We build machines for vineyards and need an unmanned, self-propelled portal chassis that straddles one vine row and carries lamps for treating the vines.
Today the lamps go on a tractor, which treats one side of the row at a time and ties up a driver.

1. Volume: 3 machines a year.
2. Row: foliage is 0.6 m wide, 1.3 m high in spring and 1.8 m high in late summer. Height is reset in the yard with hand tools.
3. Width: at most 2.4 m at work. The track must narrow by at least 0.5 m for closer blocks, and the machine must then pass a 2.1 m gate.
4. Transport: at most 3.8 m long for our trailer, and 2.8 m high at its lowest for the shed door.
5. Payload: 200 kg at the front, with glass lamps that ruts must not hammer.
6. Speed: 3 to 7 km/h, eight hours a day, with no refill or recharge longer than ten minutes.
7. Slopes: climb, descend and stand on 10 degrees. On level soil, stop from 7 km/h within 2 m.
8. Headland: the outer front wheel turns within an 8 m radius.
9. Safety: loss of radio or power stops the machine and holds it. A person on the ground can stop it by hand at every height setting.
10. Environment: rain, mud, dust and spray.
11. Mass: at most 700 kg empty, to spare the soil.
12. Wheels from our stores: 5.00-12 at the rear, four M12 bolts on a 98 mm circle, 58.5 mm centre; 3.50-10 at the front, 20 mm axle, hub 90 mm wide.
13. Cost: EUR 20,000 a machine for parts and work, without dedicated tooling.
14. Maker: a small farm-machinery firm with welding, machining, sheet-metal and paint shops. Foundries, forges, moulders, platers, gear cutters, laser cutters and electronics assemblers are within reach.

## Design

**What the row leaves me**

The row fills the middle, so a three-wheeler is out: its single wheel would run in the vines. I need four legs and a bridge. I assume 600 kg empty, so 800 kg laden. A 10 degree slope then pulls with 800 × 9.81 × sin 10° = 1.36 kN, and soft soil adds perhaps 0.8 kN.

Skid steering would save the steering gear. With a 2.85 m wheelbase and a grip of 0.6, turning on the spot takes 0.6 × 7.85 kN × 1.43 m = 6.7 kN m, or 3.3 kN forward on one side and back on the other. That is more than the whole drive gives, so the front wheels steer and the rear wheels drive.

The wheelbase of 2,850 mm makes the machine 3,365 mm long. With the outer wheel at 24 degrees the radius is 2.85 / sin 24° = 7.0 m.

**A frame that slides and legs that grow**

Telescopic cross beams would need close fits. Instead, two side beams hang under three one-piece cross beams, held by square U-bolts. Each side slides 300 mm inward. All five beams are 100 × 50 × 2.5 tube. The payload at mid-span gives 2 kN × 1.65 m / 4 = 825 N m, or 46 MPa, which the thin wall carries, and it saves mass. The side beams also take the legs' bending, at their drilled pin holes; that isn't shown yet and has to be worked out.

The front legs stand outside the side beams and the rear legs inside. With the rear legs outside too, wheels and chains would move out 150 mm a side, and 2.17 m would become 2.47 m, over the limit.

Each leg is a 90 mm square tube in a 100 mm one. Screw jacks would be handier, but height changes only a few times a season. An index bolt with a 12 mm plain point in holes at 100 mm pitch gives 600 mm of travel. Two jam screws press the inner leg into a lined corner and take up the play.

The worst bending is in a rear leg at full height under peak drive. Tyre and chain push the hub forward with 1.5 + 1.1 kN, 1.2 m below the lower jam screw: 3.1 kN m. On 34 cm³, net of the index hole, that is 91 MPa. The wheel and chain standing outboard add about 30 MPa. S355 yields at 355 MPa, but an index hole's edge sees about three times the 91 MPa, and braking reverses it; fatigue there has to be worked out. Two knee braces steady each leg; the rear cross braces are pinned so that they can stand steeper at narrow tracks.

Below each leg is a coil spring round a 50 mm chromed rod in two bronze bushes. In front it is 67 N/mm, and the payload closes it by about 14 of its 36 mm. At the rear the chain pulls the wheel up towards the frame: 3.85 kN × 0.94 / 167 N/mm = 22 mm. That is why the rear spring is stiffer.

The rear wheel stands 260 mm outside its leg, so it also twists the rod, by 1.5 kN × 0.26 m + 1.5 kN × 0.145 m = 0.61 kN m. Two track rollers on the rod's head, 47.8 mm apart, take 13 kN each against 17 kN rated. They run on hard plates and leave the spring free.

**Driving wheels two metres below the engine**

Batteries for eight hours at a mean 3 kW would hold 24 kWh, which cannot be recharged in ten minutes. Hydraulic wheel motors would follow the legs on hoses, but pump, motors and valves weigh on the cost limit. I take a 7 kW diesel and a two-wheel-tractor type gearbox, both bought whole.

Belts at 200/112 and three stages of 47/17 give 37.7 to 1. At 2,400 rpm the wheels turn at 64 rpm, which is 7 km/h on a 590 mm tyre. I rate the drive at 760 N m for both wheels, or 2.6 kN at the ground against the 2.2 kN needed.

A hexagon shaft runs from the gearbox to each side, and its sprocket slides along it with the track. A sealed 530 chain goes down to the hub. Peak pull is 450 N m / 98.6 mm = 4.6 kN, against a strength of 41 kN. Each 100 mm of height lengthens the loop by 190 mm, which is 12 links. Two sprung rollers take up what the leg spring slackens.

The brakes sit on the rear stub axles, so a lost chain leaves the machine its brakes. They close by springs when power goes. Together they give 800 N m; the slope asks 1.36 kN × 0.295 m = 401 N m.

**Steering through a leg that changes length**

A tyre carrying 2.1 kN, turned at standstill on a hard yard with grip 0.7 on a lever of about 50 mm, needs some 74 N m. One ball screw on the front cross beam moves both tie rods. The motor's 1.1 N m on a 5 mm lead gives about 1.2 kN after losses. At full lock on the widest track the arms' levers, with the slant of the tie rods, are about 86 and 160 mm, so the need is 74/0.086 + 74/0.160 = 1.3 kN. That is over the rating. On the narrowest track the shorter lever falls to 71 mm and the need rises to 1.5 kN, all of the peak, so the control must steer only while rolling.

Inside each front leg a 25 mm square tube hangs from the steering spindle and slides in a bronze nut on the kingpin. It turns the wheel at every height. At 90 N m its 2.5 mm wall carries 36 MPa.

**Power, stopping and cables**

The shed door leaves 1.1 m above the deck, so the control box stands over the gearbox instead of lengthening the frame. It holds a 12 V battery and one board. Clutch and brakes draw 150 W of the alternator's 350 W; what it gives at 3 km/h, with the engine at about 1,000 rpm, is still to be checked.

Both stop buttons and the radio's stop relays lie in one loop. Opening it frees the clutch, closes the brakes and stops the fuel. Cables leave through glands, and each brake's cable is coiled behind its leg to follow the height.

**Making three a year**

Three a year and the cost limit rule out patterns and dies. Frame and legs are sawn tube, with laser-cut plates welded on. Hubs, struts and cups are turned from bar or tube; castings would need patterns for six hubs a year. Sheet parts are cut and folded. Threads and bearing seats are masked before painting. Engine, gearbox, clutch, brakes, bearings, chains and wheels are bought.

Weldments are painted first. Then the beams are clamped, the legs hung and the sprung inner legs slid in from below. Steering, subframe, gearbox and engine follow, then shafts, hubs and chains, and last the box and cables. Grease nipples serve the rod bushes and steering nuts. The engine slides in slots to tension the belts.

**The brief, line by line**

- Row: at the widest track a 0.6 m canopy passes up to 1.48 m at the lowest setting and 2.08 m at the highest, so met. At the narrowest track the rear braces close in, and the figures are 1.13 and 1.73 m; the cord hook on the right rear leg then just touches the foliage. Spring foliage then needs the legs out 200 mm, and the 1.8 m row is missed by 70 mm. Narrow tracks need a shorter pair of rear braces, with their feet higher on the legs; the load they then take has to be worked out. Resetting the height takes spanners and a jack, and each 100 mm step also takes a length of chain on both sides.
- Width: met, 2.17 m. Track change: met, 0.6 m. Gate: met, 1.82 m, set by the ends of the hexagon shafts.
- Length and height: met, 3.37 and 2.46 m.
- Payload: at rest a cross beam carries it with 46 MPa; jolts and overhang must still be added. Mounts and supply for the lamps are not included; the buyer has yet to say what they need. The ride over ruts is to be tested; rated drive leaves a rear spring only 14 mm, and peak drive about 10 mm. Deeper ruts strike its bump stop, so it needs more travel; how much depends on the ruts.
- Speed: 7 km/h is exceeded by only 1%, before tyre flattening and belt slip; if it falls short, the engine pulley must grow. Running at 3 km/h on the governor and fuel use over a day are to be tested. Refuelling is from a can, but the filler is 2.3 to 2.9 m up, out of reach from the ground, so the ten-minute refill is missed. A fixed hose must lead from the tank down to a hand pump, and a gauge must show from the ground when the tank is full. The hose's joint with the bought tank and its way past the track and height settings have to be worked out.
- Slope: drive and brake torque suffice. The climb's 2.2 kN also needs grip at both rear tyres, as the differential has no lock; this needs a sum, and mud may call for a lock. With no front brakes, I estimate that the rear tyres slide nose down from about 12 degrees, or 11.4 with the legs out. Ten degrees is the limit, descended at 3 km/h; to be tested. Mud eats that margin, so there the slope is missed, and the front wheels need spring-applied brakes too: with all four braked, 10 degrees asks a grip of only tan 10° = 0.18. Their torque, which must not tip the machine over its nose with the legs out, their room in the forks and their current have to be worked out.
- Stopping: about 1.1 m by estimate; to be tested.
- Turning: met, 7.0 m.
- Safety: stopping on lost radio or power is designed in and to be tested. The stop buttons stand on the left front leg and the right rear leg, between 1.09 and 1.69 m high, so hand stopping is met from both sides of the row. On top of a side beam a button would rise to 2.29 m, out of reach.
- Weather: seals, wipers, drains and glands are in place; to be tested.
- Mass: not shown yet. My budget is 520 kg; the pieces add up to nearly 600 kg of the 700 allowed, without those still missing below, which must be added in.
- Wheels: met, with four M12 bolts on 98 mm and a 58.5 mm pilot at the rear, and 20 mm axles for 90 mm hubs in front.
- Cost: not costed, so the EUR 20,000 stays open until parts and work are priced. Bought drive units, sawn tube and the absence of tooling serve it.

One weakness lies outside the list. Chains, belts and shaft ends run largely open, so people must keep clear until they are guarded. Fixed guards must enclose them all, and those on the chains have to suit every leg height.

The model below doesn't yet have the shorter braces, the filling hose with its pump and gauge, the front brakes, the longer rear spring travel or the guards. All five hold up its release, as do the open sums above.

design.py (build123d, millimetres) builds the pieces and their assembly, and ends with product, the parts list, where each made piece names the folder of its shop programs. Part 1 of 6:

FILE: design.py
"""High-clearance portal chassis for vineyards: a clamped tube frame on four sprung, telescopic legs
two steered front wheels, and two rear wheels that a diesel drives through belts, a gearbox and chains.
x runs to the machine's left, y rearward from the front axle, z up."""

import math

from build123d import *


# ---------------------------------------------------------------- main sizes
TRACK = 1800  # front wheels, at the widest
TRACK_TRAVEL = 300  # each side, inward
WHEELBASE = 2850
CLEARANCE = 1600  # at the lowest
LEG_TRAVEL = 600
SPRING_TRAVEL, DROOP = 36, {1: 12, -1: 6}  # up from the unladen ride height, and down from it at the front and rear
PLATE = 8  # clamp plates, fork plates, sprockets
LIGHT_PLATE = 6
HEAVY_PLATE = 10
THICK_PLATE = 12  # cross brace plates, axle flanges, arms

# ---------------------------------------------------------------- frame
BEAM_W, BEAM_H, BEAM_WALL, BEAM_R = 50, 100, 2.5, 6
LEG_W, LEG_WALL, LEG_R = 100, 3.5, 8
FRONT_X = TRACK / 2  # the front legs stand outside the side beams
SIDE_X = FRONT_X - (LEG_W + BEAM_W) / 2
REAR_X = SIDE_X - (LEG_W + BEAM_W) / 2  # the rear legs stand inside them
SIDE_Z = CLEARANCE - BEAM_H  # underside of the side beams
DECK_Z = CLEARANCE + BEAM_H  # top of the cross beams
SIDE_OVERHANG = 100
CROSS_LENGTH = 1750
CROSS_SET_IN = 125  # from each axle to its cross beam
FRONT_Y, MID_Y, REAR_Y = CROSS_SET_IN, 1580, WHEELBASE - CROSS_SET_IN
U_WIRE, U_BEND, U_THREAD = 10, 12, 40  # square U-bolts M10, drawn to 8 kN a leg (16 N m); at the crossings, whose webs bear 40 kN, to 6 kN (12 N m)
CONE_WASHER = (10.5, 23, 2.5)  # under every U-bolt's nuts
U_SADDLE_L, U_SADDLE_W, U_SADDLE_GROOVE = 80, BEAM_W - 2 * BEAM_R, 2  # a saddle spreads each brace clamp's 32 kN along the webs, which then bear 54 kN
U_SPAN, U_LEG_SPAN = 62, 112
U_SHORT, U_LONG, U_LEG_LENGTH = 140, 228, 178
U_HOLE, U_EDGE = 11, 17
U_REACH = (U_SPAN + U_WIRE) / 2  # from a beam's middle to the outside of the U-bolts beside it
STOP_W, STOP_L = 12, 30  # lugs that end the track slides
EAR_IN, EAR_OUT = 425, SIDE_X - TRACK_TRAVEL - U_REACH  # the stretch of a cross beam that no clamp passes
BRACE_W, BRACE_WALL, BRACE_R = 50, 2, 6
BRACE_RUN, BRACE_ANGLE = 470, 45
LUG_PIN, LUG_W, LUG_GAP, PIN_HOLE, BRACE_END = 40, 50, 52, 12.5, 22  # the rear cross braces are pinned between lugs
STEEP_RUN = 350  # below a track of 1400 their feet go in the lugs' lower holes, and their heads stay apart
PIN_SPAN = (BRACE_RUN - 2 * LUG_PIN) / math.cos(math.radians(BRACE_ANGLE))
STEEP_DROP = math.sqrt(PIN_SPAN ** 2 - (STEEP_RUN - LUG_PIN) ** 2) - PIN_SPAN * math.sin(math.radians(BRACE_ANGLE))
BRACE_CLAMP = 50  # from a side brace's head on to its U-bolts
BRACE_PIN, BRACE_PIN_L = 16, 20  # between them a pin takes the brace's 8.5 kN along the beam
BRACE_PIN_Y = WHEELBASE / 2 - LEG_W / 2 - BRACE_RUN - BRACE_CLAMP  # from the beam's middle
BRACE_LAND, BRACE_SIDE, VENT = 48, 40, 9
SHELF_W, SHELF_H, SHELF_T = 60, 40, 12  # a side beam rests on each leg
HOOK_D, HOOK_OUT, HOOK_UP, HOOK_BEND, HOOK_Z = 12, 95, 105, 20, 930  # on the right rear leg

# ---------------------------------------------------------------- legs
MOUTH_Z = 851
BAND_W, BAND_WALL, BAND_H, BAND_Z = 106, 2.8, 14, (864, 949)
BAND_R = LEG_R + (BAND_W - LEG_W) / 2
CAP_T, REAR_CAP_T = 8, 4
INNER_W, INNER_WALL, INNER_R, INNER_LENGTH = 90, 4, 8, 840
PAD_H, PAD_T, LOCK_Z = 40, 20, 921  # tapped pad on each leg's rear face
INDEX_X, STOP_X = -6, 25  # its index bolt, and the stop screw of a front leg
PAD_W, PAD_X = {1: 60, -1: 40}, {1: 7, -1: INDEX_X}  # at the front and at the rear
INDEX_D, INDEX_HOLE, INDEX_PITCH, LOCK_D, LOCK_SLOT, LOCK_L = 16, 12.5, 100, 10, 11, 30
DOG_D, DOG_L, INDEX_FLATS, INDEX_HEAD = 12, 8, 18, 14  # DIN 561: the leg rests on the index bolt's plain point
JAM_Z, JAM_WAY = (893, 1050), Vector(-1, 1).normalized()  # two screws, drawn to 20 N m, press the inner leg's corner
BOSS_W, BOSS_H, BOSS_OUT, BOSS_NOTCH = 28, 20, 12, 12
LINER_T, LINER_H, LINER_R = (LEG_W - INNER_W) / 2 - LEG_WALL, 240, 5  # in the opposite corner, so that the clamped leg stands centred
CUP_D, CUP_BORE, CUP_H = 127, 119, 55
UPPER_CUP_Z, UPPER_FLOOR = 790, 12
LOWER_CUP_Z, LOWER_FLOOR, CUP_RECESS, RECESS_D, CUP_SOLE = 602, 18, 12, 71, 100
GREASE_D, GREASE_TAP, GREASE_Z, DRAIN_D = 4, 8, UPPER_CUP_Z + CUP_H - UPPER_FLOOR / 2, 6  # one nipple feeds both bushes of a leg
INNER_Z = UPPER_CUP_Z + CUP_H
REAR_INNER_LENGTH = DECK_Z - INNER_Z  # a rear inner leg takes the wheel's twist and has no slot: the cap ends its way in, and a rod its way out
STOP_ROD_AT, STOP_ROD_Z, STOP_ROD_L, STOP_ROD_HOLE = Vector(30, 74), 820, 800, 12.5  # M10, behind the leg
STOP_EYE_W, STOP_EYE_Z, STOP_LUG_Z = 26, 985, INNER_Z - HEAVY_PLATE - 1  # it stands in a lug on the cup, and its nut comes down on an eye on the outer leg
SPRING_D, SPRING_COILS = 116, 4
SPRING_WIRE, SPRING_SAG = {1: 13, -1: 16}, {1: 14, -1: 8}  # 67 N/mm under 950 N; at the rear 167 N/mm under 1330 N, and the chain's rated pull takes 22 more
SPRING_Z = LOWER_CUP_Z + LOWER_FLOOR
SPRING_FITTED = INNER_Z - UPPER_FLOOR - SPRING_Z
ROD_D, ROD_WALL, REAR_ROD_WALL, ROD_PLAY = 50, 5, 10, 0.2  # kingpins and rear guide rods, hard-chromed
GUIDE_D, GUIDE_BORE, GUIDE_Z, GUIDE_LENGTH = 66, 57, 720, 300
BUSH_D, BUSH_L, BUSH_FLANGE_D, BUSH_FLANGE, BUSH_PRESS = 58, 40, 66, 9, 0.095
WIPER_D, WIPER_H = 58, 6  # in each bush's flange
BUFFER_Z, BUFFER_H = GUIDE_Z + GUIDE_LENGTH + BUSH_FLANGE, 6  # rubber rebound stop
HEAD_Z = {end: BUFFER_Z + BUFFER_H + droop for end, droop in DROOP.items()}
COLLAR_D = 68
ROLLER, ROLLER_GAP, ROLLER_PLAY = (30, 72, 23.8), 24, 0.4  # two track rollers LR5206 take a rear wheel's twist of 620 N m, with 13 kN each
ROLLER_LUG_W, ROLLER_LUG_T, ROLLER_RISE, ROLLER_BORE, ROLLER_PRESS = 56, 20, 100, 36, 0.05  # their axle travels between two index holes, clear of the bolt's point
ROLLER_Z = HEAD_Z[-1] + HEAVY_PLATE + ROLLER_RISE
RACE_W, RACE_H, RACE_T = 74, 100, (INNER_W - ROLLER[1] - ROLLER_PLAY) / 2 - INNER_WALL  # hard plates that they run on
RACE_Z, PLUG_WELD_D, PLUG_WELD_SPAN = ROLLER_Z + (SPRING_TRAVEL - DROOP[-1]) / 2, 14, 60
BUMP_D, BUMP_H = 76, GUIDE_Z - BUSH_FLANGE - SPRING_TRAVEL - SPRING_Z
PIN_D, PIN_L, PIN_Z = 12, 65, 555
SEAT_PRESS, JOURNAL_PRESS = 0.02, 0.01  # a bearing's rings in their seats, N7 and k5
WELD_GAP = 0.3  # a hole in plate over what is welded into it

# ---------------------------------------------------------------- front forks and wheels
FRONT_TYRE_D, FRONT_TYRE_W, FRONT_RIM_D, FRONT_FLANGE_D, FRONT_RIM_W = 440, 100, 254, 276, 70  # 3.50-10
FRONT_AXLE_Z = FRONT_TYRE_D / 2
FORK_Z, FORK_W, FORK_L, FORK_GAP = 490, 196, 230, 140
CHEEK_TIP, CHEEK_BELOW = 44, 26
RIB_L, RIB_TOP, RIB_TIP = 195, 18, 5
NECK_D, WAIST_D, WAIST_FROM, WAIST_TO = 84, 66, 12, 26
THRUST_D, THRUST_H, THRUST_RING = 70, 14, 4  # 51110
NECK_H = LOWER_CUP_Z + CUP_RECESS - THRUST_H - FORK_Z
AXLE_D, AXLE_BOLT, AXLE_TAP, FRONT_HUB_W, FRONT_HUB_D = 20, 12, 26, 90, 56
FRONT_BEARING = (20, 47, 14)  # 6204
AXLE_SPACER_D, AXLE_L = 28, FORK_GAP - 1  # short, so that its bolts clamp the spacers and bearings

# ---------------------------------------------------------------- steering
KINGPIN_TOP, NUT_D, NUT_HEAD, NUT_SPIGOT = 1295, 50, 52, 8  # a bronze drive nut is bolted on the kingpin; 90 N m press it with 15 MPa
NUT_FLANGE_D, NUT_FLANGE, NUT_PCD = 76, 8, 63
NUT_GREASE_Z, NUT_GREASE_WAY = LOCK_Z + 4 * INDEX_PITCH, Vector(INDEX_X, INNER_W / 2).normalized()  # its nipple faces an index hole
BAR_W, BAR_WALL, BAR_R, BAR_PLAY, BAR_Z = 25, 2.5, 3, 0.1, 670  # ground and hard-chromed square tube that slides in the nut as the leg springs or is let out
BAR_SOCKET, BAR_FLOAT, BAR_CHIP_ROOM = 32, 0.15, 8  # it hangs in a square socket of the spindle, and leans to follow the nut
BAR_PIN, BAR_PIN_L, BAR_PIN_HOLE = 6, 45, 6.5
SPINDLE_BEARING, SPINDLE_SPACING = (25, 52, 15), 56  # two sealed 6205 under a lip seal
SPINDLE_STACK = 2 * SPINDLE_BEARING[2] + SPINDLE_SPACING
SPINDLE_SEAL_Z, SEAL_W = SPINDLE_STACK + 2, 7  # on the circlip
SPINDLE_D, SPINDLE_FLATS, SPINDLE_THREAD, SPINDLE_TIP = 24.5, 19, 12, 22
SPINDLE_SEAT_Z, SPINDLE_HEAD_D, SPINDLE_HEAD_H, SPINDLE_SHOULDER = 1621, 48, 52, 31
BAR_PIN_Z = SPINDLE_SEAT_Z - SPINDLE_HEAD_H + BAR_SOCKET / 2
BAR_L = BAR_PIN_Z + BAR_SOCKET / 2 - 1 - BAR_Z
CARTRIDGE_D, CARTRIDGE_FLANGE_D, CARTRIDGE_FLANGE, CARTRIDGE_LIP, CARTRIDGE_MOUTH, CARTRIDGE_PCD = 60, 94, 6, 4, 46, 80
ARM_Z, ARM_L, ARM_ROOT, ARM_TIP = 1827, 160, 46, 30
ARM_SQUARE = 19.05  # a 3/4 inch square broach, a close fit on the spindle's flats
ARM_CANT = 20  # inward: at full lock the inner wheel turns 31 degrees and the outer 24, as they must to roll
RACK_Y, RACK_Z, RACK_TRAVEL, STEER_ANGLES = 200, 1740, 65, (-24, 31)
END_X, END_L, END_D, END_SOCKET = 250, 135, 72, 25  # end housings of the steering actuator
END_FOOT = RACK_Z - DECK_Z - PLATE
END_BOLTS = (43, 110)  # along a housing
END_SEAT, END_PCD, END_MOUTH, END_ACCESS = 62, 62, 50, 107
BARREL_D, BARREL_WALL = 56, 3
SHROUD_D, SHROUD_WALL, SHROUD_HALF, CUFF_D, CUFF_L = 60, 1.5, 165, 63, 8  # a sleeve rides with the carriage and keeps the greased barrel's slot shut
CARRIER_W, CARRIER_WINDOW = 60, (480, 32)
SCREW_D, SCREW_LEAD, SCREW_JOURNAL, SCREW_END = 16, 5, 36, 15  # ball screw 16 x 5
SCREW_BEARING = (12, 32, 10)  # 6201
BALL_NUT_D, BALL_NUT_L, BALL_FLANGE_D, BALL_FLANGE, BALL_PCD = 28, 40, 48, 10, 38
CARRIAGE_D, CARRIAGE_FROM, CARRIAGE_TO, CARRIAGE_BORE, CARRIAGE_FLAT = 49.6, -35, 75, 18, 22
MOTOR_D, MOTOR_L, MOTOR_BOSS, MOTOR_PCD, MOTOR_SHAFT, MOTOR_SHAFT_L = 52, 135, 28, 40, 10, 22
MOTOR_X = END_X + END_L + LIGHT_PLATE
COUPLING_D, COUPLING_L, COUPLING_SCREWS, SHAFT_FLAT = 25, 32, (6, 26), 4
TAKE_OFF, BALL_SPACER_D, BALL_SPACER_L = 20, 16.8, 12
BALL_BORE, BALL_W, BALL_D, EYE_D, EYE_W, EYE_L, EYE_THREAD = 12, 16, 22.2, 30, 12, 50, 22  # rod end M12
TIE_D, TIE_TUBE_D, TIE_TUBE_WALL, TIE_TUBE_L, TIE_ROD_L = 12, 18, 2.8, 356, 378
TIE_ENGAGED, PLUG_STUD, PLUG_HEAD, PLUG_SPIGOT = 18, 28, 8, 12
TIE_COLLAR_D, TIE_COLLAR_L, TIE_SOCKET, TIE_SCREWS = 30, 52, 8, (20, 32, 44)
TIE_INNER_Z = RACK_Z + CARRIAGE_FLAT + BALL_SPACER_L + BALL_W / 2
TIE_OUTER_Z = ARM_Z + THICK_PLATE + BALL_SPACER_L + BALL_W / 2

# ---------------------------------------------------------------- rear struts, hubs and wheels
REAR_TYRE_D, REAR_TYRE_W, REAR_RIM_D, REAR_FLANGE_D, REAR_RIM_W = 590, 150, 305, 342, 102  # 5.00-12
TREAD_H, TREAD_W, TREAD_PAIRS = 18, 22, 17
REAR_AXLE_Z = REAR_TYRE_D / 2
WHEEL_X, WHEEL_FACE_X, DISC_T = 1010, 1000, 4
WHEEL_PCD, WHEEL_PILOT = 98, 58.5  # wheel face 4 x 98, centre 58.5
STRUT_D, STRUT_BORE, STRUT_Z, STRUT_SOCKET, STRUT_FLAT = 68, 48, 230, 100, 30
KINGPIN_Z = FORK_Z + NECK_H - STRUT_SOCKET
STRUT_TOP = LOWER_CUP_Z + CUP_RECESS
GUIDE_ROD_Z, GUIDE_ROD_TOP = STRUT_TOP - STRUT_SOCKET, HEAD_Z[-1]
FLANGE_D, FLANGE_PCD = 130, 104
FLANGE_X = REAR_X + STRUT_FLAT
STUB_D, STUB_SPIGOT, STUB_SHOULDER, STUB_THREAD, STUB_TIP = 50, 8, 44, 20, 30
HUB_BEARING, HUB_SPACING = (35, 72, 17), 52  # 6207
HUB_WAIST, HUB_FLANGE_D, HUB_FLANGE, HUB_WHEEL_FLANGE, HUB_MOUTH, HUB_PILOT_L = 84, 128, 10, 14, 52, 6
WASHER_T = 4
# A spring-applied brake on each stub axle acts on the hub itself, so that no chain, differential or shift lies between it and the wheel.
# Their 800 N m are twice what the laden machine asks on 10 degrees. The front wheels have no brakes, so nose down on soil (grip 0.6)
# the rear tyres slide from 12 degrees: it is for slopes to 10 degrees, and goes down these at 3 km/h. Mud grips less, so there it isn't fit for them until the front wheels have brakes too.
BRAKE_D, BRAKE_L, BRAKE_PCD, BRAKE_SEAT, BRAKE_EAR = 190, 72, 170, 58, 22
BRAKE_DISCS, BRAKE_DISC_D, BRAKE_DISC_T, BRAKE_HUB_D = (40, 48, 56), 156, 5, 84
DRIVER_D, DRIVER_BORE, DRIVER_AF, DRIVER_PLAY, DRIVER_SPIGOT = 120, 54, 66, 0.2, 3  # a hexagon under the sprocket's bolts turns its discs
DRIVER_HEX, BRAKE_SEAL = 25, (80, 100)

CHAIN_X = 895
CHAIN_PITCH, CHAIN_ROLLER, CHAIN_INSIDE, CHAIN_PLATE, CHAIN_H, CHAIN_W = 15.875, 10.16, 9.53, 2, 15.1, 20.5  # sealed 530 chain: 41 kN for a peak pull of 4.6
CHAIN_PIN = 5.3
CHAIN_LINKS = 228  # at the lowest; each 100 of height takes one more length of 12
TEETH, SPROCKET_D, SPROCKET_BORE, SPROCKET_PCD = 39, 204.6, 84, 104
WINDOW_D, WINDOW_R = 22, 72  # six holes that the speed sensor counts
PITCH_R = CHAIN_PITCH / 2 / math.sin(math.pi / TEETH)
SPROCKET_IN, SPROCKET_OUT = CHAIN_X - PLATE / 2, CHAIN_X + PLATE / 2
IDLER_D, IDLER_RIM, IDLER_PIN, IDLER_PIN_L, IDLER_TRACK, IDLER_X = 44, 54, 12, 40, 24, 870
SCISSOR_AT, SCISSOR_GAP, SCISSOR_L, SCISSOR_W, SCISSOR_EAR, PIVOT_L = 300, 18, 170, 28, 60, 15  # two arms pinch each chain
SCISSOR_SWING = (-28, 49)  # from hanging along the chain; either arm takes up the 92 of slack that the leg's spring gives
PULL_WIRE, PULL_D, PULL_COILS, PULL_FREE, PULL_X, PULL_POST = 2.2, 22, 45, 135, 844, 30  # the spring between them
TAB_X, IDLER_ARM_Z, IDLER_RING = IDLER_X + 0.5 - PIVOT_L, 528, 92
SHAFT_Y, SHAFT_Z, SHAFT_AF, SHAFT_PLAY, SHAFT_END = 2360, 1700, 27, 0.3, 910  # hexagon bar, on which the sprocket follows the track
OUTPUT_X, OUTPUT_FLANGE_D, OUTPUT_PCD = 314, 120, 90
FLEX_T, FLEX_PROUD, FLEX_SLEEVE = 25, 3, 18  # a rubber disc lets each shaft lean as the frame works
DRIVE_X = OUTPUT_X + FLEX_T + 2 * FLEX_PROUD
DRIVE_BOSS_D, DRIVE_L, DRIVE_FIT, DRIVE_PIN, DRIVE_PIN_L, DRIVE_PIN_AT, HEAD_ROOM = 48, 45, 0.1, 8, 45, 30, 21
SHAFT_L = SHAFT_END - DRIVE_X
SOLE_W, SOLE_L = BEAM_W - 2 * BEAM_R, 126  # spreads the upright's load to the beam's walls
UPRIGHT_X, UPRIGHT_FOOT, UPRIGHT_HALF, UPRIGHT_NOTCH, UPRIGHT_TOP = 824, (-35, 85), 95, 56, 30
UNIT_BORE, UNIT_L, UNIT_W, UNIT_BOLTS, UNIT_FOOT, UNIT_HUB, UNIT_H = 40, 175, 100, 144, 15, 36, 51  # UCFL208
UNIT_RING, UNIT_GRUB = 52, 44
UNIT_X = UPRIGHT_X + PLATE
SENSOR_D, SENSOR_L, SENSOR_GAP = 12, 76, 2

# ---------------------------------------------------------------- engine, gearbox and subframe
CRANK_Y, CRANK_Z, CRANK_HEIGHT = 1799, 2015, 200
ENGINE_BOLTS = [(x, y) for x in (-70, 70) for y in (-90, 170)]  # from the crankshaft
FLYWHEEL_D, FLYWHEEL_X, FLYWHEEL_W = 345, 128, 62
HOOD_W, HOOD_FROM, HOOD_TO, TANK_FROM, TANK_TO, HOOD_H = 230, -180, 325, 112, 245, 32
PANEL_Y, FILTER_AT = -72, (-117, -112)
BELT_X, BELT_W, BELT_H, BELT_TOP, BELT_ANGLE = (216, 235), 17, 11, 4.2, 40  # section B
ENGINE_PULLEY, CLUTCH_PULLEY, PULLEY_FROM = 112, 200, 196
INPUT_Y, INPUT_Z = 2470, 1940
MODULE, PINION, GEAR, REVERSE_GEAR, GEAR_W, FINAL_W = 3, 17, 47, 27, 20, 36  # three equal stages, and a stepped idler for reverse
MIDDLE_GEAR, MIDDLE_PIN, MIDDLE_BOSS, MIDDLE_HEAD = 23, 20, 34, 3  # an intermediate wheel in the second stage, so that in forward the output turns as the engine does
FIRST_X, SECOND_X, FINAL_X, GROOVE_X = 10, -60, 50, -6
REVERSE = 48  # of the shift, from forward toward the right; neutral lies half way
CASE_HALF, CASE_WALL, CASE_TOP, CASE_LID = 100, 8, 310, 10  # heights from the output axis
CASE_OUTLINE = [(-90, -90), (110, -90), (232, 90), (232, CASE_TOP), (20, CASE_TOP), (20, 150), (-90, 95)]
CASE_BOLTS, CASE_TAP = [(-66, -66), (85, -62), (-66, 70), (185, 70)], 20
SHIM_T, SHIM_W, SHIM_TAIL = 2, 30, 28  # the gearbox drops in with this play a side, which shims take up at its bolts
BEARER_X, BEARER_T = CASE_HALF + SHIM_T, 5
BOX_BEARING, OUTPUT_BEARING = (25, 52, 15), (30, 62, 16)  # 6205, or roller bearings NJ205 on the third shaft, and 6206
RAIL_Y, RAIL_Z, RAIL_D, RAIL_END, RAIL_STUD = 165, 290, 16, -110, 34
FACE_D, FACE_PCD, FACE_TAP, COIL_X = 76, 60, 14, 180  # a tapped face round the input shaft
ARMATURE_X, ARMATURE_T, ARMATURE_D, CLUTCH_GAP, CLUTCH_FROM, CLUTCH_TO = 236, 6, 160, 0.5, 192, 256
CLUTCH_SHAFT, CLUTCH_SLEEVE, CLUTCH_PINS, COIL_D, COIL_BORE, COIL_TO, KEY_W = 22, 45, 58, 150, 100, 228, 6
CASE_RIB_AT, CASE_RIB_H = (210, 115), 3  # the foot of the upright rib on the gearbox's right
PLUG_AT = (15, 126)  # oil filler on the gearbox's right
BED_Z = CRANK_Z - CRANK_HEIGHT - LIGHT_PLATE  # top of the bearers
BED_W, BED_FROM, BED_TO, BED_SLOT = 250, 1600, 2130, 60
NOSE_Y, NOSE_Z, BELLY_Z, NOTCH_D = 1450, (1742, 1760), 1604, 96
NOSE_HOLE, NOSE_HOLES = 16, [(1490 + 40 * k, 1751) for k in range(4)]
RELAY_AT, RELAY_W, RELAY_H, RELAY_TAB, RELAY_TAB_T = (1730, 1765), 32, 36, 14, 2  # the starter relay's bolt on the right bearer, and its sizes
FOOT_BOLT_X, FOOT_WINDOW = 140, (170, 50)  # between the bearers
TRANSOM_Y, TRANSOM_W, TRANSOM_WALL, TRANSOM_HALF = 2655, BRACE_W, BRACE_WALL, EAR_OUT - 10  # carries the bearers clear of the sliding clamps
ACTUATOR_L, ACTUATOR_EYE, ACTUATOR_PIN, ACTUATOR_OFFSET = 155, 20, 8, 38

# ---------------------------------------------------------------- control box
BOX_W, BOX_FROM, BOX_TO, BOX_Z, BOX_H, BOX_T = 270, 2412, 2612, 2205, 250, 1.5
BOX_SCREWS = [(x, y) for x in (-115, 115) for y in (2432, 2592)]
LID_H, LID_GAP, LID_SCREW = 26, 0.3, 15
GASKET_T, GASKET_W = 4, 10
BREATHER_D, BREATHERS = 32, [(2530, 2245), (2470, 2405)]  # low and high in the right wall, each with 3 cm2 open where the battery asks 2.7
STAND_T, STAND_Z, STAND_NOSE_Y, STAND_NOSE_Z, STAND_NECK = 3, SHAFT_Z + CASE_TOP, 2295, 2135, 28
STAND_WINDOW, STAND_NOTCH, STAND_ACCESS = (200, 44), (32, 75), 22
WALL_Z, WALL_TOP, WALL_SET_IN, WALL_FOOT = 2030, 2196, 3, 39  # two cross walls stiffen the stand, and stand on the gearbox's lid
WALL_OPEN, WALL_SILL, WALL_BOLT = (160, 224), 45, (88, 21)
GUARD_T, GUARD_R, GUARD_W = 2, 20, 140
GUARD_OUTLINE = [(2285, 2073), (2285, 2145), (2520, 2204), (2623, 2204), (2623, 2073)]
POST_D, GUARD_POSTS = 16, [(2450, 2160), (2590, 2105)]
ANCHOR_W, ANCHOR_L, SHIFT_ARM_W, SHIFT_ARM_TAIL = 25, 164, 20, 12
SHIFT_X, SHIFT_Y, SHIFT_Z = RAIL_END - SHIFT_ARM_W / 2, SHAFT_Y + RAIL_Y, WALL_Z + STAND_T + PLATE  # seat of the shift actuator's rod
BATTERY_L, BATTERY_W, BATTERY_H, BATTERY_Y, HOLD_X, HOLD_W = 197, 128, 203, 2546, 112, 24  # B20
POST_AT, POST_H, CLAMP_D, CLAMP_H, FUSE_L = (72, -42), 20, 22, 12, 16  # its posts and their clamps
SPOUT_D, SPOUT_L, SPOUT_Y, SPOUT_Z = 6, 10, 34, BATTERY_H - 10  # its central vent, from which a hose leads the gas out of the box
TRAY_W, TRAY_FRONT, TRAY_PLAY = 248, 16, 0.3
GLAND_X, GLAND_Y, GLAND_D = (-76, -38, 0, 38, 76), 2447, 20
WALL_GLANDS = {"starter": (2452, 2290), "earth": (2458, 2245), "hose": (BATTERY_Y + SPOUT_Y, BOX_Z + BOX_T + SPOUT_Z)}  # in the right wall
GROMMET_AT, GROMMET_HOLE = (2492, 2140), 12
SWITCH_X, SWITCH_Z, SWITCH_W, SWITCH_HOLE, SWITCH_SCREW, SWITCH_T, SWITCH_STUD = -85, 2350, 48, 34, 18, 12, 8
BOARD_L, BOARD_W, BOARD_T, BOARD_X, BOARD_Z, STANDOFF_L = 170, 110, 1.6, 40, 2345, 10
BOARD_HOLES = [(x, y) for x in (-80, 0, 80) for y in (-30, 50)]
SOCKETS = {"battery": (-72, -47), "steering motor": (-23.6, -47), "right brake": (4, -47), "left brake": (28, -47), "clutch": (52, -47), "shift": (56, 17), "engine": (30, -14),
           "front stop": (-70, 45), "rear stop": (-49, 45), "encoder": (14, 44), "left speed": (31, 44), "right speed": (45, 44), "receiver": (57, 44)}  # first pin of each, on the board
RECEIVER_AT, RECEIVER_L, RECEIVER_W, RECEIVER_H = (-50, 2570), 70, 44, 24
BUTTON_Z, BUTTON_REACH, BUTTON_OUT = 1090, 90, 10  # stop buttons before the left front leg and behind the right rear one, in reach at every height
BUTTON_D, BUTTON_DEEP, BUTTON_T, BUTTON_SCREWS = 84, 44, 8, 50
SADDLE_Y, SADDLE_X, SADDLE_Z = (800, 1050, 1300), (200, 340), (1300, 1030)  # on the left beam, the transom and the rear legs
SPIRAL_AT, SPIRAL_R, SPIRAL_TURNS, SPIRAL_TOP, SPIRAL_PITCH = Vector(-30, 102), 18, 9, 860, 22  # behind each rear spring the brake's cable is coiled, and gives 650

# ---------------------------------------------------------------- standard parts; screws that have no lock nut go in with thread lock
COARSE = {3: 0.5, 4: 0.7, 5: 0.8, 6: 1, 8: 1.25, 10: 1.5, 12: 1.75, 14: 2, 16: 2, 20: 2.5}
CLEAR = {3: 3.4, 5: 5.5, 6: 6.6, 8: 9, 10: 11, 12: 13.5, 14: 15.5, 16: 17.5}
FLATS = {5: 8, 6: 10, 8: 13, 10: 16, 12: 18, 14: 21, 16: 24, 20: 30}
HEX_HEAD = {6: 4, 8: 5.3, 10: 6.4, 12: 7.5, 14: 8.8, 16: 10}
CAP_HEAD = {3: (5.5, 2.5), 5: (8.5, 4), 6: (10, 5), 8: (13, 6), 10: (16, 8), 12: (18, 10)}  # head, key
SUNK_HEAD = 22.4  # M10
NUT_H, THIN_NUT_H = {6: 5.2, 10: 8.4, 12: 10.8, 14: 12.8, 20: 18}, 6
WASHER_12, THICK_WASHER_12 = (13, 24, 2.5), (13, 35, 5)
BORE_CLIPS = {32: (1.2, 33.7, 1.3, 3.2), 52: (2, 55, 2.15, 4.7), 72: (2.5, 75, 2.65, 6.4)}  # DIN 472: thickness, groove, its width, ring's width
SHAFT_CLIP, ROLLER_CLIP = (1.2, 23.9, 1.3, 3), (1.5, 28.6, 1.6, 3.5)  # DIN 471, 25 and 30 mm
UP = (Align.CENTER, Align.CENTER, Align.MIN)
DOWN = (Align.CENTER, Align.CENTER, Align.MAX)


# ================================================================ sketches and shapes that several pieces share
def polar(radius, count, start=0):
    return [(radius * math.cos(a), radius * math.sin(a)) for a in (math.radians(start + 360 * k / count) for k in range(count))]


def chamfered(section):
    """Corners (diameter, z) of a turned section; a third number breaks that corner at 45 degrees."""
    out = []
    for before, (d, z, *edge), after in zip(section[-1:] + section[:-1], section, section[1:] + section[:1]):
        if not edge:
            out.append((d, z))
            continue
        for other in (before, after):
            step = edge[0] / math.hypot((other[0] - d) / 2, other[1] - z)
            out.append((d + (other[0] - d) * step, z + (other[1] - z) * step))
    return out


def half_section(section):
    """The sketch that a turned piece is revolved from."""
    with BuildSketch(Plane.XZ) as sketch:
        with BuildLine():
            Polyline([(d / 2, z) for d, z in chamfered(section)], close=True)
        make_face()
    return sketch.sketch


def ring_section(outside, bore, length, edge=0.5):
    return [(bore, 0, edge), (outside, 0, edge), (outside, length, edge), (bore, length, edge)]


def turned(section):
    with BuildPart() as piece:
        revolve(half_section(section), Axis.Z)
    return piece.part


def box_section(plane, width, height, wall, corner):
    with BuildSketch(plane) as sketch:
        RectangleRounded(width, height, corner)
        RectangleRounded(width - 2 * wall, height - 2 * wall, corner - wall, mode=Mode.SUBTRACT)
    return sketch.sketch


def outline(points, corner=0, plane=Plane.XY):
    with BuildSketch(plane) as sketch:
        with BuildLine():
            Polyline(points, close=True)
        make_face()
        if corner:
            fillet(sketch.vertices(), corner)
    return sketch.sketch


def bent_section(plane, points, thickness, radius):
    """A bent strip seen on edge; the points lie on its middle."""
    with BuildSketch(plane) as sketch:
        with BuildLine():
            FilletPolyline(points, radius=radius + thickness / 2)
        trace(line_width=thickness)
    return sketch.sketch


def across(x=0):
    """The upright plane at x: its own x is y, and it faces +x."""
    return Plane.YZ.offset(x)


def disc(diameter, thickness, bore, holes=(), hole=0):
    with BuildPart() as plate:
        with BuildSketch():
            Circle(diameter / 2)
            Circle(bore / 2, mode=Mode.SUBTRACT)
            if holes:
                with Locations(*holes):
                    Circle(hole / 2, mode=Mode.SUBTRACT)
        extrude(amount=thickness)
    return plate.part


# ================================================================ frame
def make_side_beam():
    with BuildPart() as beam:
        extrude(box_section(Plane.XZ, BEAM_W, BEAM_H, BEAM_WALL, BEAM_R), amount=WHEELBASE / 2 + SIDE_OVERHANG, both=True)
        with BuildSketch():
            with GridLocations(0, 2 * BRACE_PIN_Y, 1, 2):
                Circle(BRACE_PIN / 2)
        extrude(amount=-BEAM_H, mode=Mode.SUBTRACT)
    return beam.part


def make_cross_beam():
    with BuildPart() as beam:
        extrude(box_section(Plane.YZ, BEAM_W, BEAM_H, BEAM_WALL, BEAM_R), amount=CROSS_LENGTH / 2, both=True)
    return beam.part


def make_track_stop():
    with BuildPart() as stop:
        with BuildSketch():
            RectangleRounded(STOP_W, STOP_L, 2)
        extrude(amount=PLATE)
    return stop.part


def u_bolt(span, length):
    """Its bar bears on z = 0 and its threaded legs point down."""
    with BuildPart() as bolt:
        with BuildLine(Plane.XZ) as path:
            FilletPolyline((-span / 2, -length), (-span / 2, U_WIRE / 2), (span / 2, U_WIRE / 2), (span / 2, -length), radius=U_BEND)
        with BuildSketch(Plane.XY.offset(-length)):
            with Locations((-span / 2, 0)):
                Circle(U_WIRE / 2)
        sweep(path=path.wire())
    return bolt.part


def make_crossing_u_bolt():
    return u_bolt(U_SPAN, U_LONG)


def make_beam_u_bolt():
    return u_bolt(U_SPAN, U_SHORT)


def make_leg_u_bolt():
    return u_bolt(U_LEG_SPAN, U_LEG_LENGTH)


def make_clamp_saddle():
    with BuildPart() as saddle:
        Box(U_SADDLE_L, U_SADDLE_W, HEAVY_PLATE, align=UP)
        with Locations((0, 0, HEAVY_PLATE - U_SADDLE_GROOVE + U_WIRE / 2)):  # a groove for each U-bolt
            with GridLocations(U_SPAN, 0, 2, 1):
                Cylinder(U_WIRE / 2, BEAM_W, rotation=(90, 0, 0), mode=Mode.SUBTRACT)
    return saddle.part


def clamp_plate(span, thickness):
    with BuildPart() as plate:
        with BuildSketch():
            RectangleRounded(span + 2 * U_EDGE, span + 2 * U_EDGE, 6)
            with GridLocations(span, span, 2, 2):
                Circle(U_HOLE / 2, mode=Mode.SUBTRACT)
        extrude(amount=thickness)
    return plate.part


def make_crossing_plate():
    return clamp_plate(U_SPAN, LIGHT_PLATE)


def make_leg_plate():
    return clamp_plate(U_LEG_SPAN, PLATE)


def brace(run, angle):
    """Lies along x from the leg's face; both ends are mitred in the xy plane."""
    length, slope = run / math.cos(math.radians(angle)), math.tan(math.radians(angle))
    with BuildPart() as tube:
        extrude(box_section(across(-2 * BRACE_W), BRACE_W, BRACE_W, BRACE_WALL, BRACE_R), amount=length + 4 * BRACE_W)
        mitres = [(-BRACE_W * slope, -BRACE_W), (length + BRACE_W / slope, -BRACE_W), (length - BRACE_W / slope, BRACE_W), (BRACE_W * slope, BRACE_W)]
        extrude(outline(mitres), amount=BRACE_W, both=True, mode=Mode.INTERSECT)
    return tube.part


def make_knee_brace():
    return brace(BRACE_RUN, BRACE_ANGLE)


def make_rear_brace():
    """Lies along x from its foot's pin; both pins lie along z."""
    with BuildPart() as tube:
        extrude(box_section(across(-BRACE_END), BRACE_W, BRACE_W, BRACE_WALL, BRACE_R), amount=PIN_SPAN + 2 * BRACE_END)
        with Locations((0, 0), (PIN_SPAN, 0)):
            Hole(TIE_TUBE_D / 2)
    return tube.part


def make_brace_sleeve():
    """Of the tie rods' tube; the pin clamps the lugs on it"""
    with BuildPart() as sleeve:
        with BuildSketch():
            Circle(TIE_TUBE_D / 2)
            Circle(TIE_TUBE_D / 2 - TIE_TUBE_WALL, mode=Mode.SUBTRACT)
        extrude(amount=LUG_GAP / 2, both=True)
    return sleeve.part


def lug(drops):
    """Its welded edge lies on x = 0."""
    with BuildPart() as plate:
        with BuildSketch() as shape:
            with Locations((0, -drops[-1] / 2)):
                Rectangle(LUG_PIN + LUG_W / 2, LUG_W + drops[-1], align=(Align.MIN, Align.CENTER))
            fillet(shape.vertices().group_by(Axis.X)[-1], 20)
            with Locations(*[(LUG_PIN, -drop) for drop in drops]):
                Circle(PIN_HOLE / 2, mode=Mode.SUBTRACT)
        extrude(amount=LIGHT_PLATE / 2, both=True)
    return plate.part


def make_head_lug():
    return lug([0])


def make_foot_lug():
    return lug([0, STEEP_DROP])


def brace_plate(along, aside, thickness):
    """The brace lands on the origin; the U-bolts stand further along the beam, and aside."""
    edge = U_SPAN / 2 + U_EDGE
    corners = [(-BRACE_LAND, -BRACE_SIDE), (BRACE_LAND, -BRACE_SIDE), (along + edge, aside - edge), (along + edge, aside + edge), (along - edge, aside + edge), (-BRACE_LAND, BRACE_SIDE)]
    with BuildPart() as plate:
        with BuildSketch():
            add(outline(corners if along else corners[:2] + corners[3:5], 6))
            Circle(VENT / 2, mode=Mode.SUBTRACT)
            with Locations((along, aside)):
                with GridLocations(U_SPAN, U_SPAN, 2, 2):
                    Circle(U_HOLE / 2, mode=Mode.SUBTRACT)
        extrude(amount=thickness / 2, both=True)
    return plate.part


BRACE_PIN_AT = (BRACE_CLAMP, FRONT_X - SIDE_X)


def make_side_brace_plate():
    with BuildPart() as plate:
        add(brace_plate(*BRACE_PIN_AT, HEAVY_PLATE))
        with Locations(BRACE_PIN_AT):
            Hole(BRACE_PIN / 2)
    return plate.part


def make_cross_brace_plate():
    return brace_plate(0, CROSS_SET_IN, THICK_PLATE)


# ================================================================ legs
LOCK_SCREWS = {1: [(INDEX_X, INDEX_D), (STOP_X, LOCK_D)], -1: [(INDEX_X, INDEX_D)]}
INDEX_HOLES = [(INDEX_X, LOCK_Z - INNER_Z + k * INDEX_PITCH) for k in range(LEG_TRAVEL // INDEX_PITCH + 1)]
SLOT_MIDDLE = (STOP_X, LOCK_Z - INNER_Z + LEG_TRAVEL / 2)
LEG_DRAIN = (INDEX_X, 2 * INNER_WALL)  # just above the foot's weld
PLUG_WELDS = [RACE_Z - INNER_Z + k * PLUG_WELD_SPAN / 2 for k in (-1, 1)]
LEG_CORNER, INNER_CORNER = LEG_W / math.sqrt(2), (INNER_W / 2 - INNER_R) * math.sqrt(2) + INNER_R  # along the diagonal: to where the faces would meet, and to the round


def outer_leg(end):
    with BuildPart() as leg:
        extrude(box_section(Plane.XY, LEG_W, LEG_W, LEG_WALL, LEG_R), amount=DECK_Z - MOUTH_Z)
        with BuildSketch(Plane.XZ):  # through the rear wall
            for x, d in LOCK_SCREWS[end]:
                with Locations((x, LOCK_Z - MOUTH_Z)):
                    Circle(CLEAR[d] / 2)
        extrude(amount=-LEG_W, mode=Mode.SUBTRACT)
        with BuildSketch(*[Plane((0, 0, z - MOUTH_Z), z_dir=JAM_WAY) for z in JAM_Z]):  # through the corner
            Circle(CLEAR[LOCK_D] / 2)
        extrude(amount=LEG_W, mode=Mode.SUBTRACT)
    return leg.part


def make_outer_leg():
    with BuildPart() as leg:
        add(outer_leg(1))
        with BuildSketch(Plane.XZ):  # a grease gun reaches the drive nut through this and an index hole
            with Locations((INDEX_X, NUT_GREASE_Z - MOUTH_Z)):
                Circle(INDEX_HOLE / 2)
        extrude(amount=-LEG_W, mode=Mode.SUBTRACT)
    return leg.part


def make_rear_outer_leg():
    return outer_leg(-1)


def make_hole_plug():
    """Its head lies on the wall at z = 0, and its bead snaps in behind it."""
    bead = -LEG_WALL - 0.3
    return turned([(0, 0), (INDEX_HOLE - 3, 0), (INDEX_HOLE - 3, bead - 0.5), (INDEX_HOLE, bead - 0.5), (INDEX_HOLE + 0.6, bead), (INDEX_HOLE + 0.6, -LEG_WALL), (INDEX_HOLE, -LEG_WALL),
                   (INDEX_HOLE, 0), (INDEX_HOLE + 4, 0), (INDEX_HOLE + 4, 2, 1), (0, 2)])


def make_stop_eye():
    """About the rod; its welded edge faces -y."""
    with BuildPart() as eye:
        with BuildSketch():
            Circle(STOP_EYE_W / 2)
            Rectangle(STOP_EYE_W, STOP_ROD_AT.Y - LEG_W / 2, align=(Align.CENTER, Align.MAX))
            Circle(STOP_ROD_HOLE / 2, mode=Mode.SUBTRACT)
        extrude(amount=HEAVY_PLATE)
    return eye.part


def make_stop_lug():
    """About the rod; toward -y it fits the cup's rim."""
    with BuildPart() as lug:
        with BuildSketch():
            Circle(STOP_EYE_W / 2)
            Rectangle(STOP_EYE_W, STOP_EYE_W, align=(Align.CENTER, Align.MAX))
            with Locations((0, -STOP_ROD_AT.length)):
                Circle(CUP_D / 2, mode=Mode.SUBTRACT)
            Circle(LOCK_D / 2, mode=Mode.SUBTRACT)  # M10
        extrude(amount=HEAVY_PLATE)
    return lug.part


def make_mouth_band():
    with BuildPart() as band:
        extrude(box_section(Plane.XY, BAND_W, BAND_W, BAND_WALL, BAND_R), amount=BAND_H)
    return band.part


def lock_pad(end):
    with BuildPart() as pad:
        with BuildSketch():
            with Locations((PAD_X[end], 0)):
                Rectangle(PAD_W[end], PAD_H)
            for x, d in LOCK_SCREWS[end]:
                with Locations((x, 0)):
                    Circle(d / 2, mode=Mode.SUBTRACT)  # tapped
        extrude(amount=PAD_T)
    return pad.part


def make_lock_pad():
    return lock_pad(1)


def make_rear_lock_pad():
    return lock_pad(-1)


BOSS_HALF = [(BOSS_NOTCH, -BOSS_NOTCH), (BOSS_W / 2, -BOSS_NOTCH), (BOSS_W / 2, BOSS_OUT)]
JAM_BOSS = [(0, 0)] + BOSS_HALF + [(-x, y) for x, y in BOSS_HALF[::-1]]


def make_jam_boss():
    """Its notch sits on the leg's corner, and its screw comes from +y."""
    with BuildPart() as boss:
        extrude(outline(JAM_BOSS), amount=BOSS_H / 2, both=True)
        Cylinder(LOCK_D / 2, 2 * BOSS_W, rotation=(90, 0, 0), mode=Mode.SUBTRACT)  # M10
    return boss.part


LINER_OUT, LINER_END = LEG_W / 2 - LEG_WALL, INNER_W / 2 - INNER_R


def make_leg_liner():
    middle = LINER_OUT - LINER_T / 2
    with BuildPart() as liner:
        extrude(bent_section(Plane.XY, [(-LINER_END, -middle), (middle, -middle), (middle, LINER_END)], LINER_T, LINER_R), amount=LINER_H, dir=(0, 0, 1))
    return liner.part


def make_leg_shelf():
    with BuildPart() as shelf:
        Box(SHELF_H, SHELF_W, SHELF_T, align=UP)
    return shelf.part


def make_cord_hook():
    with BuildPart() as hook:
        with BuildLine(Plane.XZ) as path:
            FilletPolyline((0, 0), (HOOK_OUT, 0), (HOOK_OUT, HOOK_UP), radius=HOOK_BEND)
        with BuildSketch(Plane.YZ):
            Circle(HOOK_D / 2)
        sweep(path=path.wire())
    return hook.part


def make_rear_leg_cap():
    with BuildPart() as cap:
        with BuildSketch():
            RectangleRounded(LEG_W - LEG_WALL, LEG_W - LEG_WALL, LEG_R - LEG_WALL / 2)
        extrude(amount=REAR_CAP_T)
    return cap.part


CARTRIDGE_SCREWS = polar(CARTRIDGE_PCD / 2, 4, 45)


def make_front_leg_cap():
    with BuildPart() as cap:
        with BuildSketch():
            RectangleRounded(LEG_W - LEG_WALL, LEG_W - LEG_WALL, LEG_R - LEG_WALL / 2)
            Circle((CARTRIDGE_D + WELD_GAP) / 2, mode=Mode.SUBTRACT)
            with Locations(*CARTRIDGE_SCREWS):
                Circle(6 / 2, mode=Mode.SUBTRACT)  # M6
        extrude(amount=CAP_T)
    return cap.part


def inner_leg(length):
    with BuildPart() as leg:
        extrude(box_section(Plane.XY, INNER_W, INNER_W, INNER_WALL, INNER_R), amount=length)
        with BuildSketch(Plane.XZ):
            with Locations(*INDEX_HOLES):  # one for each height
                Circle(INDEX_HOLE / 2)
            with Locations(LEG_DRAIN):  # lets out the rain that they let in
                Circle(DRAIN_D / 2)
        extrude(amount=-INNER_W, mode=Mode.SUBTRACT)
    return leg.part


def make_inner_leg():
    with BuildPart() as leg:
        add(inner_leg(INNER_LENGTH))
        with BuildSketch(Plane.XZ):
            with Locations(SLOT_MIDDLE):  # the stop screw ends the travel both ways
                SlotOverall(LEG_TRAVEL + LOCK_D, LOCK_SLOT, rotation=90)
        extrude(amount=-INNER_W, mode=Mode.SUBTRACT)
    return leg.part


def make_rear_inner_leg():
    with BuildPart() as leg:
        add(inner_leg(REAR_INNER_LENGTH))
        with BuildSketch(Plane.YZ):  # the roller plates are plug-welded here, and the welds dressed flush
            with Locations(*[(0, z) for z in PLUG_WELDS]):
                Circle(PLUG_WELD_D / 2)
        extrude(amount=INNER_W, both=True, mode=Mode.SUBTRACT)
    return leg.part


def make_roller_plate():
    """Ground so that the rollers have their play in the tube at hand."""
    with BuildPart() as plate:
        with BuildSketch():
            RectangleRounded(RACE_W, RACE_H, 6)
        extrude(amount=RACE_T)
    return plate.part


def from_behind(z):
    """The plane on the axis at height z that faces +y."""
    return Plane((0, 0, z), z_dir=(0, 1, 0))


UPPER_CUP = [(CUP_BORE, 0, 1), (CUP_D, 0, 1), (CUP_D, CUP_H, 1), (GUIDE_D + WELD_GAP, CUP_H, 1),
             (GUIDE_D + WELD_GAP, CUP_H - UPPER_FLOOR, 1), (CUP_BORE, CUP_H - UPPER_FLOOR)]

def make_upper_cup():
    with BuildPart() as cup:
        revolve(half_section(UPPER_CUP), Axis.Z)
        with BuildSketch(from_behind(GREASE_Z - UPPER_CUP_Z)):
            Circle(GREASE_D / 2)
        extrude(amount=CUP_D, mode=Mode.SUBTRACT)
        with BuildSketch(from_behind(GREASE_Z - UPPER_CUP_Z).offset(CUP_D / 2)):
            Circle(6 / 2)  # M6
        extrude(amount=-GREASE_TAP, mode=Mode.SUBTRACT)
    return cup.part


DRAIN_Z = LOWER_FLOOR + DRAIN_D / 2 + 0.5
LOWER_CUP = [(RECESS_D, 0, 1), (CUP_SOLE, 0), (CUP_D, CUP_RECESS), (CUP_D, CUP_H, 1), (CUP_BORE, CUP_H, 1), (CUP_BORE, LOWER_FLOOR),
             (ROD_D + 2 * ROD_PLAY, LOWER_FLOOR, 1), (ROD_D + 2 * ROD_PLAY, CUP_RECESS, 1), (RECESS_D, CUP_RECESS)]


def make_lower_cup():
    with BuildPart() as cup:
        revolve(half_section(LOWER_CUP), Axis.Z)
        with BuildSketch(from_behind(DRAIN_Z)):  # drain
            Circle(DRAIN_D / 2)
        extrude(amount=CUP_D, mode=Mode.SUBTRACT)
    return cup.part


GUIDE_TUBE = [(BUSH_D, 0, 1), (GUIDE_D, 0, 0.5), (GUIDE_D, GUIDE_LENGTH, 0.5), (BUSH_D, GUIDE_LENGTH, 1), (BUSH_D, GUIDE_LENGTH - BUSH_L - 2),
              (GUIDE_BORE, GUIDE_LENGTH - BUSH_L - 2), (GUIDE_BORE, BUSH_L + 2), (BUSH_D, BUSH_L + 2)]


def make_guide_tube():
    with BuildPart() as tube:
        revolve(half_section(GUIDE_TUBE), Axis.Z)
        with BuildSketch(from_behind(GREASE_Z - GUIDE_Z)):
            Circle(GREASE_D / 2)
        extrude(amount=GUIDE_D, mode=Mode.SUBTRACT)
    return tube.part


GUIDE_BUSH = [(ROD_D + ROD_PLAY, WIPER_H - BUSH_FLANGE, 0.5), (WIPER_D, WIPER_H - BUSH_FLANGE), (WIPER_D, -BUSH_FLANGE, 0.5), (BUSH_FLANGE_D, -BUSH_FLANGE, 0.5), (BUSH_FLANGE_D, 0), (BUSH_D + BUSH_PRESS, 0),
              (BUSH_D + BUSH_PRESS, BUSH_L, 1), (ROD_D + ROD_PLAY, BUSH_L, 1)]


def make_guide_bush():
    return turned(GUIDE_BUSH)


def make_rod_wiper():
    """As it is before the rod spreads its lip, which faces -z."""
    return turned([(ROD_D - 0.6, 0.2), (ROD_D + 2, 0.2), (ROD_D + 4, 3), (WIPER_D - 2, 3), (WIPER_D - 2, 0.2), (WIPER_D + 0.2, 0.2), (WIPER_D + 0.2, WIPER_H, 0.3), (ROD_D + 2, WIPER_H)])


def make_grease_nipple():
    with BuildPart() as nipple:
        with BuildSketch():
            RegularPolygon(7 / 2, 6, major_radius=False)
        extrude(amount=3)
        revolve(half_section([(0, -5.5), (6, -5.5, 0.5), (6, 3), (4.5, 4), (4.5, 5.5), (6.5, 7), (6.5, 8), (3, 10), (0, 10)]), Axis.Z)
    return nipple.part


def coil_spring(wire):
    """The room that its coils take, as fitted."""
    with BuildPart() as spring:
        with BuildSketch():
            Circle(SPRING_D / 2)
            Circle(SPRING_D / 2 - wire, mode=Mode.SUBTRACT)
        extrude(amount=SPRING_FITTED)
    return spring.part


def make_coil_spring():
    return coil_spring(SPRING_WIRE[1])


def make_rear_coil_spring():
    return coil_spring(SPRING_WIRE[-1])


def make_bump_stop():
    """A lip at its foot grips the rod, so that no water runs down it."""
    return turned([(ROD_D - 1.2, 0), (BUMP_D, 0, 2), (BUMP_D, BUMP_H / 2), (BUSH_FLANGE_D, BUMP_H), (ROD_D + 4, BUMP_H), (ROD_D + 4, 6), (ROD_D - 1.2, 3)])


def make_rebound_buffer():
    return turned([(ROD_D + 1, 0), (BUSH_FLANGE_D, 0, 0.5), (BUSH_FLANGE_D, BUFFER_H, 0.5), (ROD_D + 1, BUFFER_H, 4)])


def rod_tube(low, high, wall):
    with BuildPart() as rod:
        with BuildSketch():
            Circle(ROD_D / 2)
            Circle(ROD_D / 2 - wall, mode=Mode.SUBTRACT)
        extrude(amount=high - low)
        with BuildSketch(Plane.XZ):
            with Locations((0, PIN_Z - low)):
                Circle(PIN_D / 2)
        extrude(amount=ROD_D, both=True, mode=Mode.SUBTRACT)
    return rod.part


def make_kingpin():
    return rod_tube(KINGPIN_Z, KINGPIN_TOP, ROD_WALL)


def make_guide_rod():
    return rod_tube(GUIDE_ROD_Z, GUIDE_ROD_TOP, REAR_ROD_WALL)


def make_rebound_collar():
    return disc(COLLAR_D, HEAVY_PLATE, ROD_D + WELD_GAP)


def make_rod_head():
    with BuildPart() as head:
        Cylinder(COLLAR_D / 2, HEAVY_PLATE, align=UP)
    return head.part


def make_roller_lug(bore=ROLLER_BORE):
    """About the rollers' axle; with them it keeps a rear wheel pointing ahead."""
    with BuildPart() as lug:
        with BuildSketch():
            Circle(ROLLER_LUG_W / 2)
            Rectangle(ROLLER_LUG_W, ROLLER_RISE, align=(Align.CENTER, Align.MAX))
            Circle(bore / 2, mode=Mode.SUBTRACT)
        extrude(amount=ROLLER_LUG_T / 2, both=True)
    return lug.part


ROLLER_CLIP_AT = ROLLER_GAP / 2 + ROLLER[2]
ROLLER_END = ROLLER_CLIP_AT + ROLLER_CLIP[2] + 2.1
ROLLER_HALF = [(ROLLER_BORE + ROLLER_PRESS, ROLLER_GAP / 2, 0.5), (ROLLER[0] + JOURNAL_PRESS, ROLLER_GAP / 2), (ROLLER[0] + JOURNAL_PRESS, ROLLER_END, 0.5), (0, ROLLER_END)]
ROLLER_AXLE = [(d, -z, *edge) for d, z, *edge in ROLLER_HALF[::-1]] + ROLLER_HALF


def make_roller_axle():
    with BuildPart() as axle:
        revolve(half_section(ROLLER_AXLE), Axis.Z)
        with BuildSketch(*[Plane((0, 0, k * ROLLER_CLIP_AT), z_dir=(0, 0, k)) for k in (1, -1)]):  # circlips
            Circle(ROLLER[0])
            Circle(ROLLER_CLIP[1] / 2, mode=Mode.SUBTRACT)
        extrude(amount=ROLLER_CLIP[2], mode=Mode.SUBTRACT)
    return axle.part


# ================================================================ front forks and wheels
FORK_NECK = [(STRUT_BORE, 0), (NECK_D, 0, 1), (NECK_D, NECK_H, 1), (ROD_D + ROD_PLAY, NECK_H, 1), (ROD_D + ROD_PLAY, NECK_H - STRUT_SOCKET), (STRUT_BORE, NECK_H - STRUT_SOCKET)]
WAIST_FOOT = WAIST_FROM - (NECK_D - WAIST_D) / 2  # from here a cone blends the foot into the waist


def make_fork_neck():
    with BuildPart() as neck:
        revolve(half_section(FORK_NECK), Axis.Z)
        revolve(half_section([(NECK_D, WAIST_FOOT), (NECK_D, WAIST_TO), (WAIST_D, WAIST_TO), (WAIST_D, WAIST_FROM)]), Axis.Z, mode=Mode.SUBTRACT)
        with BuildSketch(Plane.XZ):
            with Locations((0, PIN_Z - FORK_Z)):
                Circle(PIN_D / 2)
        extrude(amount=NECK_D, both=True, mode=Mode.SUBTRACT)
    return neck.part


def make_v_ring():
    """On the neck; its lip bears on the cup at z = 0 and shuts the thrust bearing in. As it is before it is stretched and pressed."""
    return turned([(NECK_D - 0.6, -11), (NECK_D + 12, -11), (NECK_D + 12, -5), (NECK_D + 4, -4.5), (NECK_D + 12, -0.2), (NECK_D + 11, 0.8), (NECK_D - 0.6, -4)])


def make_fork_plate():
    with BuildPart() as plate:
        with BuildSketch():
            RectangleRounded(FORK_W, FORK_L, 8)
            Circle(VENT / 2, mode=Mode.SUBTRACT)  # drains the kingpin
        extrude(amount=PLATE)
    return plate.part


def make_fork_cheek():
    top = FORK_Z - PLATE - FRONT_AXLE_Z
    with BuildPart() as cheek:
        with BuildSketch() as shape:
            Polygon((-CHEEK_TIP / 2, -CHEEK_BELOW), (CHEEK_TIP / 2, -CHEEK_BELOW), (FORK_L / 2 - 5, top), (-FORK_L / 2 + 5, top), align=None)
            fillet(shape.vertices().group_by(Axis.Y)[0], 10)
            Circle((AXLE_BOLT + 0.5) / 2, mode=Mode.SUBTRACT)
        extrude(amount=LIGHT_PLATE)
    return cheek.part


def make_fork_rib():
    with BuildPart() as rib:
        extrude(outline([(0, 0), (0, -RIB_L), (RIB_TIP, -RIB_L), (RIB_TOP, 0)]), amount=LIGHT_PLATE / 2, both=True)
    return rib.part


FRONT_AXLE = [(0, 0), (AXLE_D, 0, 1), (AXLE_D, AXLE_L, 1), (0, AXLE_L)]


def make_front_axle():
    with BuildPart() as axle:
        revolve(half_section(FRONT_AXLE), Axis.Z)
        Cylinder(AXLE_BOLT / 2, AXLE_TAP, align=UP, mode=Mode.SUBTRACT)
        with Locations((0, 0, AXLE_L)):
            Cylinder(AXLE_BOLT / 2, AXLE_TAP, align=DOWN, mode=Mode.SUBTRACT)
    return axle.part


AXLE_SPACER = ring_section(AXLE_SPACER_D, AXLE_D + 0.2, (FORK_GAP - FRONT_HUB_W) / 2)
WHEEL_SPACER = ring_section(AXLE_SPACER_D, AXLE_D + 0.2, FRONT_HUB_W - 2 * FRONT_BEARING[2])


def make_axle_spacer():
    return turned(AXLE_SPACER)


def make_wheel_spacer():
    return turned(WHEEL_SPACER)


def rim_section(seat, flange, width, wall=3):
    """A drop-centre rim: bead seats, flanges and well."""
    side = [(seat - 24, width / 2 - 28), (seat, width / 2 - 20), (seat, width / 2), (flange, width / 2), (flange, width / 2 + 2 * wall),
            (flange - 2 * wall, width / 2 + 2 * wall), (flange - 4 * wall, width / 2 + wall), (seat - 2 * wall, width / 2 + wall),
            (seat - 2 * wall, width / 2 - 19), (seat - 24 - 2 * wall, width / 2 - 27)]
    return side + [(d, -z) for d, z in side[::-1]]


def valve(seat, z):
    """The tyre valve, leaning out of the rim's well."""
    with BuildPart() as stem:
        with Locations((0, 14 - seat / 2, z)):
            Cylinder(4, 34, rotation=(-35, 0, 0), align=UP)
    return stem.part


def carcass(outside, width, seat, flange, rim_width, shoulder):
    """A tyre's casing, open toward the rim, seen in section."""
    waist = (outside + flange) / 4
    with BuildSketch(Plane.XZ) as sketch:
        for wall, mode in ((0, Mode.ADD), (9, Mode.SUBTRACT)):
            with BuildLine():
                lip, crown = (flange / 2 + 1, rim_width / 2 - wall), (outside / 2 - shoulder - wall, width * 0.38 - wall / 2)
                Polyline((seat / 2, 0), (seat / 2, lip[1]), lip)
                ThreePointArc(lip, (waist, width / 2 - wall), crown)
                TangentArc((outside / 2 - 1.3 * wall, 0), crown, tangent=(0, 1))
                mirror(about=Plane.XZ)
            make_face(mode=mode)
    return sketch.sketch
